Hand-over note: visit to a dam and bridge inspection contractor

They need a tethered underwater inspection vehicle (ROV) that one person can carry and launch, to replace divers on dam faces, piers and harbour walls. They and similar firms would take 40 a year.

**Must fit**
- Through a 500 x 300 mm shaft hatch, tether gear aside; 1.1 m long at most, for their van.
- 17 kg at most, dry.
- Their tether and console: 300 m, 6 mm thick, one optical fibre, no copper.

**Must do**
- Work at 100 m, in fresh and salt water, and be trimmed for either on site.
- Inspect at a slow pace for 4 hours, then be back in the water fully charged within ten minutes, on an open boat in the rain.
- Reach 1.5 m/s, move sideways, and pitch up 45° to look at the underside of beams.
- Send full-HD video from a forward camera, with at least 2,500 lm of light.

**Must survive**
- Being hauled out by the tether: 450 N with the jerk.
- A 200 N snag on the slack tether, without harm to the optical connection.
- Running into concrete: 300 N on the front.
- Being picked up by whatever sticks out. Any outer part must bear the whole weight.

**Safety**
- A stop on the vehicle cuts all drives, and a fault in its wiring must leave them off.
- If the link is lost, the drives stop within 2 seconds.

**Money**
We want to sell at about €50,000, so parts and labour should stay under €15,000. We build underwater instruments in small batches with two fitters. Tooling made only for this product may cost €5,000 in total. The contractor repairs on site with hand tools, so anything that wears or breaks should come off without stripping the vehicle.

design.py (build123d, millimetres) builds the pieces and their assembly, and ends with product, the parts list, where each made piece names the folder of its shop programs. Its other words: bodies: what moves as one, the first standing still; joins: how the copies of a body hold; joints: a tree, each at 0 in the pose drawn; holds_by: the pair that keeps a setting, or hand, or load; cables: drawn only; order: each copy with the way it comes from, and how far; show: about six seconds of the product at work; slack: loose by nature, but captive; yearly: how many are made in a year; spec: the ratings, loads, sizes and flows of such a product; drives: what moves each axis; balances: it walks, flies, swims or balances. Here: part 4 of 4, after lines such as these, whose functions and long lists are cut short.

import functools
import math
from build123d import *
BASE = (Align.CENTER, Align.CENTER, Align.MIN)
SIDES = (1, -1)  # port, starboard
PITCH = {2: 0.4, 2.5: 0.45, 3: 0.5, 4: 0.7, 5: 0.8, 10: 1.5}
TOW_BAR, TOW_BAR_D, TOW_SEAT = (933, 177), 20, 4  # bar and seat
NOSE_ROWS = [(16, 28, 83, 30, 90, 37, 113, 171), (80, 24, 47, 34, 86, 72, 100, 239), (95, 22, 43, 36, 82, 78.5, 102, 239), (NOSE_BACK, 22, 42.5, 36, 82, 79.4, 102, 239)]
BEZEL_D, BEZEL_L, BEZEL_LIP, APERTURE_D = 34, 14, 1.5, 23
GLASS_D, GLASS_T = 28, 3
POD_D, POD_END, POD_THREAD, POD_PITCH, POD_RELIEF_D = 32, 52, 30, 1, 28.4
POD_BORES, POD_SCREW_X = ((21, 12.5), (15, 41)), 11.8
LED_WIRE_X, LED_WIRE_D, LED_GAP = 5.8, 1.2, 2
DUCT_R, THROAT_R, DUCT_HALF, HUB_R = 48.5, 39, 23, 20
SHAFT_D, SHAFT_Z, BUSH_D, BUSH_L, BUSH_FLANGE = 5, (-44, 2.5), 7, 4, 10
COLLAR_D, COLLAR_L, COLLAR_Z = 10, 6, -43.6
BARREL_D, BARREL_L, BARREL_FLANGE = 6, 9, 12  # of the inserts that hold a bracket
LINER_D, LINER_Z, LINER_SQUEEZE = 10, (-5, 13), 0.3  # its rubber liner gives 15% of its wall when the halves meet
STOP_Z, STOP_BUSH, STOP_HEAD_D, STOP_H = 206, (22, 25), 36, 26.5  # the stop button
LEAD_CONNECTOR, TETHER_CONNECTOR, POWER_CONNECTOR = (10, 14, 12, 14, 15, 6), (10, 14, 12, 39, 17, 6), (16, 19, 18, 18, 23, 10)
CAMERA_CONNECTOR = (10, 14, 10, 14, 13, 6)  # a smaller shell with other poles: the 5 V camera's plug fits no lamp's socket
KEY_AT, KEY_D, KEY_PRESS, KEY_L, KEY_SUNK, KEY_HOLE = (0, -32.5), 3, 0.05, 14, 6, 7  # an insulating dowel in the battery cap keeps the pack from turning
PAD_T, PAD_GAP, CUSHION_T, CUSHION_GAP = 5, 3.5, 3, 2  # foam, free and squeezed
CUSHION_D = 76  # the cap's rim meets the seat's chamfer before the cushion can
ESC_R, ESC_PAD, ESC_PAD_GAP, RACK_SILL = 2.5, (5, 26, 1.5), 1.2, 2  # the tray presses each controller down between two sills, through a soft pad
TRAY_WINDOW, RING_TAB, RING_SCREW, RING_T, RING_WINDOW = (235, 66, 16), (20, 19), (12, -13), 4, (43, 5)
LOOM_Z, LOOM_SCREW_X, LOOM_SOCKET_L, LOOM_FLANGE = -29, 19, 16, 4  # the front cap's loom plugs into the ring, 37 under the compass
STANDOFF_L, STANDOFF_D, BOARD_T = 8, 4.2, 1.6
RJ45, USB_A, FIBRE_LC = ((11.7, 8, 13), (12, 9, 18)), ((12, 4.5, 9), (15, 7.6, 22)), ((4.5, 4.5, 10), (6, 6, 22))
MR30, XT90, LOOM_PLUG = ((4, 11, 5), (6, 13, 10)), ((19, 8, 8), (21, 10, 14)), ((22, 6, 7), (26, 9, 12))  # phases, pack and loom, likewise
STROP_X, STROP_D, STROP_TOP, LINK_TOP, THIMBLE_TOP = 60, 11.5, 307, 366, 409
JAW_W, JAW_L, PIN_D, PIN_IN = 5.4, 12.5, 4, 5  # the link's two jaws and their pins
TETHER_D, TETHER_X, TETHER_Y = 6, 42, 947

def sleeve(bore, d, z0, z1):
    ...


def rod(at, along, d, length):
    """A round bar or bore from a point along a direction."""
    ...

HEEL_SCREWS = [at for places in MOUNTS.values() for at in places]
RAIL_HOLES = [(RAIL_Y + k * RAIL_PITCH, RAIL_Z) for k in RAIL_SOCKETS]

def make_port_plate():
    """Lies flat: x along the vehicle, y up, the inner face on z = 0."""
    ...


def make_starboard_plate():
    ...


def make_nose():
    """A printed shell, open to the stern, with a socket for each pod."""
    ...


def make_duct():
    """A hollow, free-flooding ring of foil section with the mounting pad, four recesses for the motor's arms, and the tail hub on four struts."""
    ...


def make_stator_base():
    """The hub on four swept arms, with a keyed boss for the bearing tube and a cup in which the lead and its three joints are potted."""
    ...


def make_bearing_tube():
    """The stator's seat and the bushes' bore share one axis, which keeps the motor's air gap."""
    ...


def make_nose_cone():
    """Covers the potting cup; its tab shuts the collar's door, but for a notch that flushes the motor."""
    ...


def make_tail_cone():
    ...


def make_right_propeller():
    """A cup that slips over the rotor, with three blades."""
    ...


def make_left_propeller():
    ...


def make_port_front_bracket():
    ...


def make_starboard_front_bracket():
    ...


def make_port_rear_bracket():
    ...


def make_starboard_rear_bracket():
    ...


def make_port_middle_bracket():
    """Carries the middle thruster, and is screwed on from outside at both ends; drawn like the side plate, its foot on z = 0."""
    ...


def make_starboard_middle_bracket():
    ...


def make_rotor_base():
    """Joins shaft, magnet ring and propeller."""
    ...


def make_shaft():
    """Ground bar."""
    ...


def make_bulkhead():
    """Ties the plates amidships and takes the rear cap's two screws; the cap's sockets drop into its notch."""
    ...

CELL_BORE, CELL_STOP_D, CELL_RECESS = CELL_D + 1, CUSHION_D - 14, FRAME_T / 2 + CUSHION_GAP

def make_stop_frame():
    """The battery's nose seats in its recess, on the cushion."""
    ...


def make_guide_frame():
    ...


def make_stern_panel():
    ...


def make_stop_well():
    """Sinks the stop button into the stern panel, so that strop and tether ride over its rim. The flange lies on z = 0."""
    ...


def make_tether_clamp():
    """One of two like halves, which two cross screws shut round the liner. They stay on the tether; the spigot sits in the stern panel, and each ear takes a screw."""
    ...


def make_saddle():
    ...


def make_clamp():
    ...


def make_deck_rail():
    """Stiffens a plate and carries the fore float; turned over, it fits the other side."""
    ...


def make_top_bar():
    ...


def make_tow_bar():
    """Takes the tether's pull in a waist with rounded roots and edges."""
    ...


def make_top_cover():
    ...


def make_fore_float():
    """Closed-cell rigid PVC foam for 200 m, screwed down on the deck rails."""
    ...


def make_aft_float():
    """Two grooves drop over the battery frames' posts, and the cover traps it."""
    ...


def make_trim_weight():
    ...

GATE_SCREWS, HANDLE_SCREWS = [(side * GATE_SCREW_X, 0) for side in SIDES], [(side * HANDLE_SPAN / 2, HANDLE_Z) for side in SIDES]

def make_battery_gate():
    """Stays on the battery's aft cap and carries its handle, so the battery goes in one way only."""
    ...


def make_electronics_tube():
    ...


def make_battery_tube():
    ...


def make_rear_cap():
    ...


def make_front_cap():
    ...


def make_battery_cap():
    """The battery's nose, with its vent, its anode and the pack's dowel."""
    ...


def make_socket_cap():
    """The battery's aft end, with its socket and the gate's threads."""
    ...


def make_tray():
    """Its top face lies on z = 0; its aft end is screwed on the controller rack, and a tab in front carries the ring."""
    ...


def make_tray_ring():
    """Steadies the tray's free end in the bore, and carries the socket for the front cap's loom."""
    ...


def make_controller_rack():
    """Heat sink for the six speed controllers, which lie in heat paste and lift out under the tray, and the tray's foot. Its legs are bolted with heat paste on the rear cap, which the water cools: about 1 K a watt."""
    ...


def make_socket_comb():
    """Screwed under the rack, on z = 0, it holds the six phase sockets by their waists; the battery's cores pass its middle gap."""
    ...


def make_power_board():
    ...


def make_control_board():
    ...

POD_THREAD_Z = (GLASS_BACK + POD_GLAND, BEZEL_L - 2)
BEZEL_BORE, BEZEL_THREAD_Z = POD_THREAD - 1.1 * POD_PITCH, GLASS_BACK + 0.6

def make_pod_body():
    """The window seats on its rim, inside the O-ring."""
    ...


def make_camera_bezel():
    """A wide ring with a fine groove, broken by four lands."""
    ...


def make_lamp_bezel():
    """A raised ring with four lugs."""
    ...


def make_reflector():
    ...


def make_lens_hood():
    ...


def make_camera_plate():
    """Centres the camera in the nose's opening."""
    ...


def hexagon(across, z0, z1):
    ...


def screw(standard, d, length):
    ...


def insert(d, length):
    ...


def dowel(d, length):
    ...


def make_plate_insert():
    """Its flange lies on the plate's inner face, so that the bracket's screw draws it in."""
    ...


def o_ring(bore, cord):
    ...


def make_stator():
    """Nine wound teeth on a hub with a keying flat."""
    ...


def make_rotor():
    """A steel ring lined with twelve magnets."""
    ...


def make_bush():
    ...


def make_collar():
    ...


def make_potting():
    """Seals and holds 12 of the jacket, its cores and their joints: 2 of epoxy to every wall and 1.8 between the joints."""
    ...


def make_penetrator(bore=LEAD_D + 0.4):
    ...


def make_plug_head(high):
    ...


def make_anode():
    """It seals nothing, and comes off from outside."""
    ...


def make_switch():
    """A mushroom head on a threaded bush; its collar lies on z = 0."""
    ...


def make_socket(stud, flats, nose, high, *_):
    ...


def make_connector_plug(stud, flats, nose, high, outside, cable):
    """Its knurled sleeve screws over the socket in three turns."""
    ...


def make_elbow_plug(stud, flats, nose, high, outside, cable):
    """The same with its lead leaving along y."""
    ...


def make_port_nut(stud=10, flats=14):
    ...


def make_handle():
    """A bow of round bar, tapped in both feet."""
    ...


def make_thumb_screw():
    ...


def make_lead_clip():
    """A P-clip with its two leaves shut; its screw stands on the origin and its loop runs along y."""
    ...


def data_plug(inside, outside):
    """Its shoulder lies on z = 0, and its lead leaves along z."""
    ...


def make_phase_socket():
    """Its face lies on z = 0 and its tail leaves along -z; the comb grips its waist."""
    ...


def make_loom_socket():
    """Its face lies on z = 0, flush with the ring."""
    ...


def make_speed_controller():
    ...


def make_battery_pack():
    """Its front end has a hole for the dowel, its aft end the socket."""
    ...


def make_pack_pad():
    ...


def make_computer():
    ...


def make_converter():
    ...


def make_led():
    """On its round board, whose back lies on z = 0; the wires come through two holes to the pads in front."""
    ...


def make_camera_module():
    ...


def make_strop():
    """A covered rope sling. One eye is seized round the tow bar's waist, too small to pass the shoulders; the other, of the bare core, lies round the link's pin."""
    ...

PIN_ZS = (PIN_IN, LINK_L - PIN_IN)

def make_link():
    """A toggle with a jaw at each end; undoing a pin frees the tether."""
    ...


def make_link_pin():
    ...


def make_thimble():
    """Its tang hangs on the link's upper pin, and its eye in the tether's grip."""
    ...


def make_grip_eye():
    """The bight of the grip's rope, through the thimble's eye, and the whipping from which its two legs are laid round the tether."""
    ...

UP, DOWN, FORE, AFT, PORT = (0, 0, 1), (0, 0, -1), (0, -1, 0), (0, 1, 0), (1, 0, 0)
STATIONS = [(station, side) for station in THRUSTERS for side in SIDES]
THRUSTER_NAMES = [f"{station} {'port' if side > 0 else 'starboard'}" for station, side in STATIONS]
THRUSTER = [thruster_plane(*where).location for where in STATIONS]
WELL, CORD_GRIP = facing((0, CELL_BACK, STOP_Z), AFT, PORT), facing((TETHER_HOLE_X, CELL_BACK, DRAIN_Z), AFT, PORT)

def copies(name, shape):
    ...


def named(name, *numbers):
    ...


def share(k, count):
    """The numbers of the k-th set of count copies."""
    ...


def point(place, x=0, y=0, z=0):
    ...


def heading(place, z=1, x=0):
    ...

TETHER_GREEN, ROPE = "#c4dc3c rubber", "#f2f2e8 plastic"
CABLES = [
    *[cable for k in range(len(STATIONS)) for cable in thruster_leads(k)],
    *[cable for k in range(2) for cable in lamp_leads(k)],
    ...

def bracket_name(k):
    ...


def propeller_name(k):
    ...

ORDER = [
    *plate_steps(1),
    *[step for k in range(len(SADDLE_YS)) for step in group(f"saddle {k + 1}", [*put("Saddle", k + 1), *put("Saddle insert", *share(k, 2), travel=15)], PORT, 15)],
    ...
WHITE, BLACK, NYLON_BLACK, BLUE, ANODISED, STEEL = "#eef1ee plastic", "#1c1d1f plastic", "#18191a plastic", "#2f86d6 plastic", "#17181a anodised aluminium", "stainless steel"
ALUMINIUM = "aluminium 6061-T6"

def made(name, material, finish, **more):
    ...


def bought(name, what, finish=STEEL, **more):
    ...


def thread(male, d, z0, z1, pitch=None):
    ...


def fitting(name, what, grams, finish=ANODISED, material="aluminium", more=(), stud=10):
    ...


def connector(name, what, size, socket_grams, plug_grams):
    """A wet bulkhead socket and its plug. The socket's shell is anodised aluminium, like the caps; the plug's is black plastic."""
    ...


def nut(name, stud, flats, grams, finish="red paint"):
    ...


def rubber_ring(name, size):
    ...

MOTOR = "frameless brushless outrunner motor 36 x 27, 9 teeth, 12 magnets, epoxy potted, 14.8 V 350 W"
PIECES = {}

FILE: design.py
for entry in (
    made("Starboard plate", "HDPE", WHITE), made("Port plate", "HDPE", WHITE), made("Nose", "PA12", NYLON_BLACK),
    *[made(name, "HDPE", BLACK) for name in ("Bulkhead", "Stop frame", "Guide frame", "Stern panel", "Saddle", "Clamp", "Deck rail")],
    made("Top bar", "acetal (POM)", BLACK), made("Tray ring", "ABS", WHITE), made("Top cover", "acetal (POM)", BLACK),
    made("Fore float", "foam", "#23272a foam"), made("Aft float", "foam", "#23272a foam"), *[made(name, "stainless steel 316", STEEL) for name in ("Trim weight", "Shaft")],
    *[made(name, ALUMINIUM, ANODISED) for name in ("Tow bar", "Electronics tube", "Battery tube", "Rear cap", "Front cap", "Battery cap", "Socket cap", "Rotor base", "Bearing tube")],
    made("Battery gate", "aluminium 5052-H32", ANODISED), made("Camera plate", "aluminium 5052-H32", "#2a3440 anodised aluminium"), made("Tray", "aluminium 5052-H32", "aluminium"),
    *[made(name, ALUMINIUM, "aluminium") for name in ("Controller rack", "Lens hood")], made("Reflector", ALUMINIUM, "polished aluminium"),
    made("Pod body", ALUMINIUM, ANODISED, threads=[thread(True, POD_THREAD, *POD_THREAD_Z, POD_PITCH)]),
    *[made(name, ALUMINIUM, finish, threads=[thread(False, POD_THREAD, BEZEL_THREAD_Z, BEZEL_L, POD_PITCH)]) for name, finish in (("Camera bezel", "aluminium"), ("Lamp bezel", ANODISED))],
    *[made(name, "PA12", NYLON_BLACK) for name in ("Duct", "Stator base", "Nose cone", "Tail cone", *map(bracket_name, range(len(STATIONS))))],
    *[made(name, "PA12", NYLON_BLACK) for name in ("Stop well", "Tether clamp", "Socket comb")],
    made("Right propeller", "PA12", BLUE), made("Left propeller", "PA12", BLUE), made("Power board", "FR4", "green"), made("Control board", "FR4", "green"),
    bought("Motor stator", MOTOR, "copper", material="electrical steel", grams=62),
    bought("Motor rotor", MOTOR, "blackened steel", material="stainless steel 430", grams=54),
    bought("Potting", "two-part epoxy potting compound for immersion", BLACK, material="resin", grams=6.3),
    bought("Bush", "flanged plain bearing bush 5 x 7 x 5, underwater polymer grade", "#55585c plastic", material="PPS plastic", grams=0.3),
    bought("Collar", "shaft collar DIN 705 A5, stainless 316", material="stainless steel 316", grams=2.6,
           threads=[{"male": False, "d": 3, "pitch": 0.5, "from": [COLLAR_D / 2, 0, COLLAR_L / 2], "to": [SHAFT_D / 2, 0, COLLAR_L / 2]}]),
    bought("Thrust washer", "ISO7089 M5", material="stainless steel 316"),
    bought("Float washer", "large washer ISO 7093, 4.3 x 12 x 1", material="stainless steel 316", grams=0.8),
    # Screws in metal threads take medium threadlocker, which also keeps the water out of the bare aluminium; those in plastic lock by its grip.
    *[bought(name, what, material="stainless steel 316") for name, what in (
        ("Frame screw", "ISO7380 M4x16"), ("Heel screw", "ISO7380 M4x16"), ("Weight screw", "ISO7380 M4x12"), ("Clamp screw", "ISO4762 M4x40"), ("Cover screw", "ISO7380 M4x12"), ("Well screw", "ISO7380 M4x12"),
        ("Set screw", "ISO4026 M3x4"), ("Propeller screw", "ISO7380 M3x8"), ("Arm screw", "TAPPING 2.2x6.5"), ("Clip screw", "TAPPING 2.9x9.5"), ("Cone screw", "ISO4762 M3x10"), ("Tail screw", "ISO4762 M3x8"),
        ("Wedge screw", "ISO4762 M3x12"), ("Pad screw", "ISO7380 M3x10"), ("Pod screw", "ISO4762 M2.5x8"), ("Camera screw", "ISO4762 M2x6"), ("Cap screw", "ISO10642 M3x8"),
        ("Housing screw", "ISO7380 M4x16"), ("Float screw", "ISO4762 M4x45"), ("Gate screw", "ISO7380 M4x10"), ("Handle screw", "ISO10642 M4x12"),
        ("Leg screw", "ISO4762 M3x40"), ("Ring screw", "ISO4762 M3x8"), ("Rack screw", "ISO4762 M3x8"), ("Board screw", "ISO4762 M3x6"), ("Computer screw", "ISO4762 M2.5x6"),
        ("Cross screw", "ISO4762 M3x16"), ("Ear screw", "ISO7380 M4x12"), ("Anode screw", "ISO7380 M4x12"), ("Comb screw", "ISO4762 M3x10"), ("Loom screw", "ISO4762 M3x8"))],
    *[bought(name, "INSERT " + size, "brass") for name, size in (
        ("Nose insert", "M4x8"), ("Toe insert", "M5x6"), ("Cone insert", "M3x6"), ("Tail insert", "M3x6"), ("Pad insert", "M3x6"), ("Camera insert", "M2x4"),
        ("Gate insert", "M5x10"), ("Saddle insert", "M4x8"), ("Deck insert", "M4x8"), ("Cover insert", "M4x8"))],
    *[bought(name, "INSERT " + size, material="stainless steel 316") for name, size in (("Weight insert", "M4x6"), ("Cross insert", "M3x6"), ("Ear insert", "M4x8"))],
    bought("Clamp liner", "slit rubber sleeve 6 x 10 x 18, cord grip for 6 mm cable", "black rubber", material="rubber EPDM", grams=1.1),
    bought("Plate insert", "flanged knurled insert M4, barrel 6 x 9, flange 12 x 1, stainless 316", material="stainless steel 316", grams=1.9, threads=[thread(False, 4, 1, -BARREL_L)]),
    bought("Battery handle", "bow handle 96 x 42, 10 mm bar, tapped M4", ANODISED, material="aluminium", grams=32,
           threads=[{"male": False, "d": 4, "pitch": 0.7, "from": [x, 0, 0], "to": [x, 0, 10]} for x, _ in HANDLE_SCREWS]),
    bought("Thumb screw", "knurled thumb screw DIN 464 M5x12, stainless 316", material="stainless steel 316", grams=16, threads=[thread(True, 5, 0, -12)]),
    bought("Lead clip", "nylon P-clip, cord grip for 6 mm cable", BLACK, material="PA6", grams=0.5),
    bought("Clinch nut", "CLINCH M3"), bought("Board standoff", "STANDOFF M3x8"), bought("Computer standoff", "STANDOFF M2.5x8"),
    rubber_ring("Main O-ring", "96x3"), rubber_ring("Battery O-ring", "72x3"), rubber_ring("Window O-ring", "24x1.5"), rubber_ring("Port O-ring", "11x1.5"), rubber_ring("Power O-ring", "17x1.5"),
    bought("Pod window", "toughened glass window 28 x 3", "clear", material="glass", grams=4.6),
    bought("Camera module", "USB camera module, full HD, 5 V 1 W", "#0c1418 plastic", grams=12),
    bought("Lamp LED", "white LED 1500 lm on 20 mm aluminium board with two wire holes, 12 V 12 W", "#e6e08c plastic", grams=2),
    bought("LED spacer", "insulating spacer ring 17 x 20.8 x 2, heat-stabilised nylon", WHITE, material="PA6", grams=0.3),
    bought("LED driver", "potted LED driver module 14.8 V 1 A, dimmable, with thermal foldback", "green plastic", grams=5),
    fitting("Penetrator", "cable penetrator M10 with compression gland for 6 mm cable, 300 m", 11),
    connector("Thruster", "3 poles, 30 V 25 A", LEAD_CONNECTOR, 9, 7), connector("Signal", "4 poles and screen, 30 V 3 A", LEAD_CONNECTOR, 9, 7),
    connector("Camera", "small shell, 5 poles for USB 2.0 and its screen, 5 V", CAMERA_CONNECTOR, 8, 6), connector("Tether", "one optical fibre", TETHER_CONNECTOR, 16, 10),
    connector("Power", "2 poles, 30 V 70 A", POWER_CONNECTOR, 32, 26), connector("Battery", "2 shrouded poles, 30 V 70 A, elbow plug", POWER_CONNECTOR, 32, 32),
    bought("Power switch", "latching mushroom stop and power switch 36, M22, push to stop, pull to run, flooded plunger, potted reed contacts (one changeover, one make), 300 m, 30 V 1 A", "red plastic", grams=35,
           threads=[thread(True, STOP_BUSH[0], 0, -STOP_BUSH[1], 1.5)]),
    fitting("Depth sensor", "pressure and temperature sensor M10, 30 bar, 3.3 V", 10),
    fitting("Vent plug", "vent plug with pressure relief valve M10", 9),
    # An anode bears on its boss's bare face; the cap screws join tube and caps to it.
    bought("Anode", "bolt-on sacrificial zinc disc anode 20 x 10 with cast-in sleeve for M4", "zinc", material="zinc", grams=20),
    nut("Port nut", 10, 14, 1.3), nut("Power nut", *POWER_CONNECTOR[:2], 1.6), nut("Switch nut", STOP_BUSH[0], 27, 3.5, ANODISED),
    bought("Battery pack", "lithium-ion battery pack 4S9P 14.8 V 27 Ah 70 A, with fuse, protection board (BMS), thermistor and XT90 socket, in an insulating sleeve", "#2456a8 plastic", grams=1800),
    bought("Pack plug", "keyed elbow plug XT90, 2 poles, 90 A", "yellow plastic", grams=8), bought("Pack key", "ground acetal dowel pin 3 x 14, oversize for pressing", WHITE, material="acetal (POM)", grams=0.14),
    bought("Pack pad", "self-adhesive foam ring 75 x 58 x 5, punched for a 3 mm dowel", "black rubber", material="foam", grams=1),
    bought("Battery cushion", "self-adhesive open-cell foam ring 76 x 62 x 3", "black rubber", material="foam", grams=1),
    bought("Speed controller", "brushless speed controller (ESC) 7 to 26 V 30 A, sensorless, reversing, all leads at one end", "#2456a8 plastic", grams=16),
    bought("Controller pad", "self-adhesive soft thermal gap pad 26 x 5 x 1.5", "grey rubber", material="silicone", grams=0.5),
    bought("Phase socket", "keyed in-line socket MR30, 3 poles, 30 A", "yellow plastic", grams=1.6), bought("Phase plug", "keyed in-line plug MR30, 3 poles, 30 A", "yellow plastic", grams=1.4),
    bought("Loom socket", "keyed panel socket, 16 poles at 3 mm pitch, 5 A, flange with two M3 nuts", BLACK, grams=5,
           threads=[{"male": False, "d": 3, "pitch": 0.5, "from": [side * LOOM_SCREW_X, 0, -RING_T], "to": [side * LOOM_SCREW_X, 0, -RING_T - LOOM_FLANGE]} for side in SIDES]),
    bought("Loom plug", "keyed latching elbow plug, 16 crimped poles at 3 mm pitch, 5 A", BLACK, grams=4),
    bought("Computer", "single-board computer Raspberry Pi 4 with heat sink, 5 V 5 W", "green plastic", grams=55),
    bought("Media converter", "fibre to Ethernet media converter module 5 V 1.5 W", "aluminium", grams=35),
    bought("Ethernet plug", "RJ45 plug of a slim patch lead", BLUE, grams=2), bought("USB plug", "moulded USB A plug", BLACK, grams=4), bought("Fibre plug", "LC fibre plug with short boot", BLUE, grams=1),
    bought("Leak probe", "self-adhesive leak sensor probe 3.3 V", "yellow plastic", grams=1),
    bought("Tether strop", "covered polyester rope strop with two eyes, 1.4 kN", ROPE, material="fabric", grams=16),
    bought("Tether link", "double-jaw toggle 11.5 x 59 for M4 pins, 1.4 kN", "#3c4a3c paint", material="stainless steel 316", grams=33,
           threads=[{"male": False, "d": PIN_D, "pitch": PITCH[PIN_D], "from": [-JAW_W / 2, 0, z], "to": [-STROP_D / 2, 0, z]} for z in PIN_ZS]),
    bought("Link pin", "screw pin M4 x 11.5 with hexagon socket, stainless 316", material="stainless steel 316", grams=1.1, threads=[thread(True, PIN_D, -JAW_W / 2, -STROP_D / 2)]),
    bought("Tether thimble", "eye terminal with tang, 1.4 kN", ROPE, material="PA6-GF30", grams=7),
    bought("Grip eye", "whipped eye of a laid rope cable grip, polyester, 1.4 kN", ROPE, material="fabric", grams=2),
):
    PIECES |= entry


def pairs(name, hosts, how):
    """Joins each copy of name to its host, in turn."""
    return [[copy, host, how] for copy, host in zip(named(name), hosts, strict=True)]


def times(hosts, count):
    return [host for host in hosts for _ in range(count)]


PLATES = ["Port plate-1", "Starboard plate-1"]
# "glue" is epoxy in the thrusters, heat-conducting adhesive in the pods, and tape that peels off again on converter, probe, pads and foam
JOINS = [
    *pairs("Bearing tube", named("Stator base"), "glue"), *pairs("Potting", named("Stator base"), "glue"),
    *pairs("Motor stator", named("Bearing tube"), "glue"), *pairs("Bush", times(named("Bearing tube"), 2), "press"),
    *pairs("Shaft", named("Rotor base"), "press"), *pairs("Motor rotor", named("Rotor base"), "press"),
    *pairs("Cone insert", times(named("Stator base"), 2), "press"), *pairs("Tail insert", named("Tail cone"), "press"), *pairs("Pad insert", times(named("Duct"), 4), "press"),
    *pairs("Plate insert", times(PLATES, len(HEEL_SCREWS)), "press"),
    *pairs("Nose insert", times(named("Nose"), 4), "press"), *pairs("Camera insert", times(named("Nose"), 4), "press"),
    *pairs("Toe insert", PLATES, "press"), *pairs("Weight insert", times(PLATES, len(RAIL_HOLES)), "press"),
    *[join for name in ("Gate insert", "Cover insert", "Ear insert") for join in pairs(name, times(named("Stern panel"), 2), "press")], *pairs("Cross insert", named("Tether clamp"), "press"),
    *pairs("Saddle insert", times(named("Saddle"), 2), "press"), *pairs("Deck insert", named("Deck rail"), "press"),
    *pairs("Board standoff", times(named("Tray"), 8), "press"), *pairs("Computer standoff", times(named("Tray"), 4), "press"), *pairs("Clinch nut", times(named("Tray"), 2), "press"),
    *pairs("USB plug", times(named("Computer"), 2), "press"), *pairs("Ethernet plug", [*named("Computer"), *named("Media converter")], "press"), *pairs("Fibre plug", named("Media converter"), "press"),
    *pairs("Controller pad", named("Speed controller"), "glue"), *pairs("Media converter", named("Tray"), "glue"), *pairs("Leak probe", named("Tray ring"), "glue"),
    *[join for name in ("LED driver", "Lamp LED", "LED spacer", "Reflector") for join in pairs(name, named("Pod body", 2, 3), "glue")],
    *[join for name in ("Camera module", "Lens hood") for join in pairs(name, named("Pod body", 1), "glue")],
    *pairs("Pack pad", [*named("Battery cap"), *named("Socket cap")], "glue"), *pairs("Battery cushion", named("Battery cap"), "glue"),
    *pairs("Pack key", named("Battery cap"), "press"), *pairs("Pack plug", named("Battery pack"), "press"), *pairs("Phase plug", named("Phase socket"), "press"), *pairs("Loom plug", named("Loom socket"), "press"),
    *pairs("Clamp", times(named("Electronics tube"), 2), "clamp"),
    *pairs("Tether strop", named("Link pin", 1), "linked"), *pairs("Grip eye", named("Tether thimble"), "linked"),
]
ROTORS = {f"{name} propeller": [propeller_name(k), *[f"{piece}-{k + 1}" for piece in ("Motor rotor", "Rotor base", "Shaft", "Collar", "Set screw", "Thrust washer")], *named("Propeller screw", *share(k, 2))]
          for k, name in enumerate(THRUSTER_NAMES)}
# A thruster gives 50 N ahead and 40 N astern. The 60 A cap holds the surge to about 130 N; 1.5 m/s takes about 30 A.
MANOEUVRES = [(3, 3, 2.75, 2.75, 3, 3), (1.75, 1.75, -2.75, -2.75, 2, 2), (-2.75, 2.75, -2.5, 2.5, -2.75, 2.75), (2.5, 2.5, 0.75, 0.75, -2.75, -2.75), (-2.5, 2.5, -1.25, 1.25, 2.75, -2.75)]
SHOW = [{"light": True, "seconds": 0.5}] + [
    {"move": {name: -360 * STATIONS[k][1] * sum(turns[k] for turns in MANOEUVRES[:n + 1]) for k, name in enumerate(THRUSTER_NAMES)}, "seconds": 1.2, "steady": True} for n in range(len(MANOEUVRES))]

product = {
    "name": "Tethered inspection ROV",
    "yearly": 40,
    "pieces": PIECES,
    "bodies": {"frame": ["Starboard plate-1"], **ROTORS, "strop": [copy for name in ("Tether strop", "Tether link", "Link pin", "Tether thimble", "Grip eye") for copy in named(name)]},
    "joins": JOINS,
    "joints": [*[{"name": name, "type": "hinge", "on": "frame", "moves": f"{name} propeller", "at": list(place.position), "axis": heading(place)} for name, place in zip(THRUSTER_NAMES, THRUSTER)],
               {"name": "strop", "type": "hinge", "on": "frame", "moves": "strop", "at": [STROP_X, *TOW_BAR], "axis": list(PORT), "slack": True, "holds_by": "load"}],
    "drives": [{"joint": name, "by": [f"Motor stator-{k + 1}", f"Motor rotor-{k + 1}"], "rated": 0.35, "peak": 0.5, "speed": 21000, "brake": False} for k, name in enumerate(THRUSTER_NAMES)],
    "balances": True,
    "cables": CABLES,
    "order": ORDER,
    "show": SHOW,
    "spec": {"grams": 15000, "size": [415, 960, None], "volts": 14.8, "watts": 90, "run_hours": 4, "ip": 68,
             "loads": [{"on": "Tow bar-1", "newtons": 450, "way": [0, 0, 1], "at": [STROP_X, *TOW_BAR]},
                       *[{"on": f"Duct-{k + 1}", "newtons": 50, "way": heading(THRUSTER[k], -1), "at": list(point(THRUSTER[k], DUCT_R))} for k in (0, 2, 4)],
                       *[{"on": f"Duct-{k + 1}", "newtons": 150, "way": list(UP), "at": list(point(THRUSTER[k], 0, -DUCT_R))} for k in (0, 2, 4)],  # lifted by one duct
                       {"on": "Tether clamp-1", "newtons": 200, "way": list(AFT), "at": list(point(CORD_GRIP, LINER_D / 2, 0, LINER_Z[1]))},  # a snag on the slack tail
                       {"on": "Nose-1", "newtons": 300, "way": list(AFT), "at": [0, NOSE_ROWS[0][0], NOSE_ROWS[0][6] - 15]}]},
}

if __name__ == "__main__":
    assembly = Compound(children=[
        *copies("Starboard plate", make_starboard_plate()),  # Starboard plate
        *copies("Port plate", make_port_plate()),  # Port plate
        *copies("Nose", make_nose()),  # Nose
        *copies("Bulkhead", make_bulkhead()),  # Bulkhead
        *copies("Stop frame", make_stop_frame()),  # Stop frame
        *copies("Guide frame", make_guide_frame()),  # Guide frame
        *copies("Stern panel", make_stern_panel()),  # Stern panel
        *copies("Saddle", make_saddle()),  # Saddle
        *copies("Clamp", make_clamp()),  # Clamp
        *copies("Deck rail", make_deck_rail()),  # Deck rail
        *copies("Top bar", make_top_bar()),  # Top bar
        *copies("Tow bar", make_tow_bar()),  # Tow bar
        *copies("Top cover", make_top_cover()),  # Top cover
        *copies("Fore float", make_fore_float()),  # Fore float
        *copies("Aft float", make_aft_float()),  # Aft float
        *copies("Trim weight", make_trim_weight()),  # Trim weight
        *copies("Battery gate", make_battery_gate()),  # Battery gate
        *copies("Gate screw", screw("ISO7380", 4, 10)),  # Gate screw
        *copies("Battery handle", make_handle()),  # Battery handle
        *copies("Handle screw", screw("ISO10642", 4, 12)),  # Handle screw
        *copies("Frame screw", screw("ISO7380", 4, 16)),  # Frame screw
        *copies("Nose insert", insert(4, 8)),  # Nose insert
        *copies("Toe insert", insert(5, 6)),  # Toe insert
        *copies("Weight insert", insert(4, 6)),  # Weight insert
        *copies("Weight screw", screw("ISO7380", 4, 12)),  # Weight screw
        *copies("Lead clip", make_lead_clip()),  # Lead clip
        *copies("Clip screw", screw("TAPPING", 2.9, 9.5)),  # Clip screw
        *copies("Saddle insert", insert(4, 8)),  # Saddle insert
        *copies("Deck insert", insert(4, 8)),  # Deck insert
        *copies("Cover insert", insert(4, 8)),  # Cover insert
        *copies("Clamp screw", screw("ISO4762", 4, 40)),  # Clamp screw
        *copies("Housing screw", screw("ISO7380", 4, 16)),  # Housing screw
        *copies("Float washer", sleeve(4.3, 12, 0, 1)),  # Float washer
        *copies("Float screw", screw("ISO4762", 4, 45)),  # Float screw
        *copies("Gate insert", insert(5, 10)),  # Gate insert
        *copies("Cover screw", screw("ISO7380", 4, 12)),  # Cover screw
        *copies("Thumb screw", make_thumb_screw()),  # Thumb screw
        *copies("Stop well", make_stop_well()),  # Stop well
        *copies("Well screw", screw("ISO7380", 4, 12)),  # Well screw
        *copies("Duct", make_duct()),  # Duct
        *copies("Stator base", make_stator_base()),  # Stator base
        *copies("Bearing tube", make_bearing_tube()),  # Bearing tube

        *copies("Potting", make_potting()),  # Potting
        *copies("Nose cone", make_nose_cone()),  # Nose cone
        *copies("Tail cone", make_tail_cone()),  # Tail cone
        *copies("Motor stator", make_stator()),  # Motor stator
        *copies("Motor rotor", make_rotor()),  # Motor rotor
        *copies("Rotor base", make_rotor_base()),  # Rotor base
        *copies("Shaft", make_shaft()),  # Shaft
        *copies("Right propeller", make_right_propeller()),  # Right propeller
        *copies("Left propeller", make_left_propeller()),  # Left propeller
        *copies("Bush", make_bush()),  # Bush
        *copies("Thrust washer", sleeve(5.3, 10, 0, 1)),  # Thrust washer
        *copies("Collar", make_collar()),  # Collar
        *copies("Set screw", rod((0, 0, 0), DOWN, 3, 4) - hexagon(1.5, -1.2, 0)),  # Set screw
        *copies("Propeller screw", screw("ISO7380", 3, 8)),  # Propeller screw
        *copies("Arm screw", screw("TAPPING", 2.2, 6.5)),  # Arm screw
        *copies("Cone insert", insert(3, 6)),  # Cone insert
        *copies("Cone screw", screw("ISO4762", 3, 10)),  # Cone screw
        *copies("Tail insert", insert(3, 6)),  # Tail insert
        *copies("Tail screw", screw("ISO4762", 3, 8)),  # Tail screw
        *copies("Pad insert", insert(3, 6)),  # Pad insert
        *copies("Wedge screw", screw("ISO4762", 3, 12)),  # Wedge screw
        *copies("Pad screw", screw("ISO7380", 3, 10)),  # Pad screw
        *copies("Port front bracket", make_port_front_bracket()),  # Port front bracket
        *copies("Starboard front bracket", make_starboard_front_bracket()),  # Starboard front bracket
        *copies("Port middle bracket", make_port_middle_bracket()),  # Port middle bracket
        *copies("Starboard middle bracket", make_starboard_middle_bracket()),  # Starboard middle bracket
        *copies("Port rear bracket", make_port_rear_bracket()),  # Port rear bracket
        *copies("Starboard rear bracket", make_starboard_rear_bracket()),  # Starboard rear bracket
        *copies("Plate insert", make_plate_insert()),  # Plate insert
        *copies("Heel screw", screw("ISO7380", 4, 16)),  # Heel screw
        *copies("Pod body", make_pod_body()),  # Pod body
        *copies("Camera bezel", make_camera_bezel()),  # Camera bezel
        *copies("Lamp bezel", make_lamp_bezel()),  # Lamp bezel
        *copies("Pod window", rod((0, 0, 0), UP, GLASS_D, GLASS_T)),  # Pod window
        *copies("Window O-ring", o_ring(24, 1.5)),  # Window O-ring
        *copies("Lens hood", make_lens_hood()),  # Lens hood
        *copies("Camera module", make_camera_module()),  # Camera module
        *copies("Reflector", make_reflector()),  # Reflector
        *copies("LED spacer", sleeve(17, 20.8, 0, LED_GAP)),  # LED spacer
        *copies("Lamp LED", make_led()),  # Lamp LED
        *copies("LED driver", rod((0, 0, 0), UP, POD_BORES[1][0] - 0.2, 18)),  # LED driver
        *copies("Pod screw", screw("ISO4762", 2.5, 8)),  # Pod screw
        *copies("Camera plate", make_camera_plate()),  # Camera plate
        *copies("Camera insert", insert(2, 4)),  # Camera insert
        *copies("Camera screw", screw("ISO4762", 2, 6)),  # Camera screw
        *copies("Electronics tube", make_electronics_tube()),  # Electronics tube
        *copies("Rear cap", make_rear_cap()),  # Rear cap
        *copies("Front cap", make_front_cap()),  # Front cap
        *copies("Battery tube", make_battery_tube()),  # Battery tube
        *copies("Battery cap", make_battery_cap()),  # Battery cap
        *copies("Socket cap", make_socket_cap()),  # Socket cap
        *copies("Main O-ring", o_ring(96, 3)),  # Main O-ring
        *copies("Battery O-ring", o_ring(72, 3)),  # Battery O-ring
        *copies("Cap screw", screw("ISO10642", 3, 8)),  # Cap screw
        *copies("Penetrator", make_penetrator()),  # Penetrator
        *copies("Thruster socket", make_socket(*LEAD_CONNECTOR)),  # Thruster socket
        *copies("Thruster plug", make_connector_plug(*LEAD_CONNECTOR)),  # Thruster plug
        *copies("Signal socket", make_socket(*LEAD_CONNECTOR)),  # Signal socket
        *copies("Signal plug", make_connector_plug(*LEAD_CONNECTOR)),  # Signal plug
        *copies("Camera socket", make_socket(*CAMERA_CONNECTOR)),  # Camera socket
        *copies("Camera plug", make_connector_plug(*CAMERA_CONNECTOR)),  # Camera plug
        *copies("Tether socket", make_socket(*TETHER_CONNECTOR)),  # Tether socket
        *copies("Tether plug", make_connector_plug(*TETHER_CONNECTOR)),  # Tether plug
        *copies("Power switch", make_switch()),  # Power switch
        *copies("Switch nut", make_port_nut(STOP_BUSH[0], 27)),  # Switch nut
        *copies("Depth sensor", make_plug_head(12)),  # Depth sensor
        *copies("Vent plug", make_plug_head(14)),  # Vent plug
        *copies("Anode", make_anode()),  # Anode
        *copies("Anode screw", screw("ISO7380", 4, 12)),  # Anode screw
        *copies("Power socket", make_socket(*POWER_CONNECTOR)),  # Power socket
        *copies("Power plug", make_connector_plug(*POWER_CONNECTOR)),  # Power plug
        *copies("Battery socket", make_socket(*POWER_CONNECTOR)),  # Battery socket
        *copies("Battery plug", make_elbow_plug(*POWER_CONNECTOR)),  # Battery plug
        *copies("Power O-ring", o_ring(17, 1.5)),  # Power O-ring
        *copies("Power nut", make_port_nut(*POWER_CONNECTOR[:2])),  # Power nut
        *copies("Port O-ring", o_ring(11, 1.5)),  # Port O-ring
        *copies("Port nut", make_port_nut()),  # Port nut
        *copies("Battery pack", make_battery_pack()),  # Battery pack
        *copies("Pack key", dowel(KEY_D + KEY_PRESS, KEY_L)),  # Pack key
        *copies("Pack plug", data_plug(*XT90)),  # Pack plug
        *copies("Pack pad", make_pack_pad()),  # Pack pad
        *copies("Battery cushion", sleeve(CELL_STOP_D, CUSHION_D, 0, CUSHION_T)),  # Battery cushion
        *copies("Tray", make_tray()),  # Tray
        *copies("Tray ring", make_tray_ring()),  # Tray ring
        *copies("Loom socket", make_loom_socket()),  # Loom socket
        *copies("Loom plug", data_plug(*LOOM_PLUG)),  # Loom plug
        *copies("Loom screw", screw("ISO4762", 3, 8)),  # Loom screw
        *copies("Leg screw", screw("ISO4762", 3, 40)),  # Leg screw
        *copies("Clinch nut", sleeve(3, STANDOFF_D, -0.9, 0) + sleeve(3, 6.3, 0, 1.5)),  # Clinch nut
        *copies("Ring screw", screw("ISO4762", 3, 8)),  # Ring screw
        *copies("Board standoff", sleeve(3, STANDOFF_D, 0, STANDOFF_L)),  # Board standoff
        *copies("Computer standoff", sleeve(2.5, STANDOFF_D, 0, STANDOFF_L)),  # Computer standoff
        *copies("Power board", make_power_board()),  # Power board
        *copies("Control board", make_control_board()),  # Control board
        *copies("Computer", make_computer()),  # Computer
        *copies("Board screw", screw("ISO4762", 3, 6)),  # Board screw
        *copies("Computer screw", screw("ISO4762", 2.5, 6)),  # Computer screw
        *copies("Media converter", make_converter()),  # Media converter
        *copies("Ethernet plug", data_plug(*RJ45)),  # Ethernet plug
        *copies("USB plug", data_plug(*USB_A)),  # USB plug
        *copies("Fibre plug", data_plug(*FIBRE_LC)),  # Fibre plug
        *copies("Controller rack", make_controller_rack()),  # Controller rack
        *copies("Speed controller", make_speed_controller()),  # Speed controller
        *copies("Controller pad", Box(*ESC_PAD, align=BASE)),  # Controller pad
        *copies("Socket comb", make_socket_comb()),  # Socket comb
        *copies("Comb screw", screw("ISO4762", 3, 10)),  # Comb screw
        *copies("Phase socket", make_phase_socket()),  # Phase socket
        *copies("Phase plug", data_plug(*MR30)),  # Phase plug
        *copies("Rack screw", screw("ISO4762", 3, 8)),  # Rack screw
        *copies("Leak probe", Box(12, 6, 3, align=BASE)),  # Leak probe
        *copies("Tether strop", make_strop()),  # Tether strop
        *copies("Tether link", make_link()),  # Tether link
        *copies("Link pin", make_link_pin()),  # Link pin
        *copies("Tether thimble", make_thimble()),  # Tether thimble
        *copies("Grip eye", make_grip_eye()),  # Grip eye
        *copies("Tether clamp", make_tether_clamp()),  # Tether clamp
        *copies("Clamp liner", sleeve(TETHER_D, LINER_D, *LINER_Z)),  # Clamp liner
        *copies("Cross insert", insert(3, 6)),  # Cross insert
        *copies("Cross screw", screw("ISO4762", 3, 16)),  # Cross screw
        *copies("Ear insert", insert(4, 8)),  # Ear insert
        *copies("Ear screw", screw("ISO7380", 4, 12)),  # Ear screw
    ])
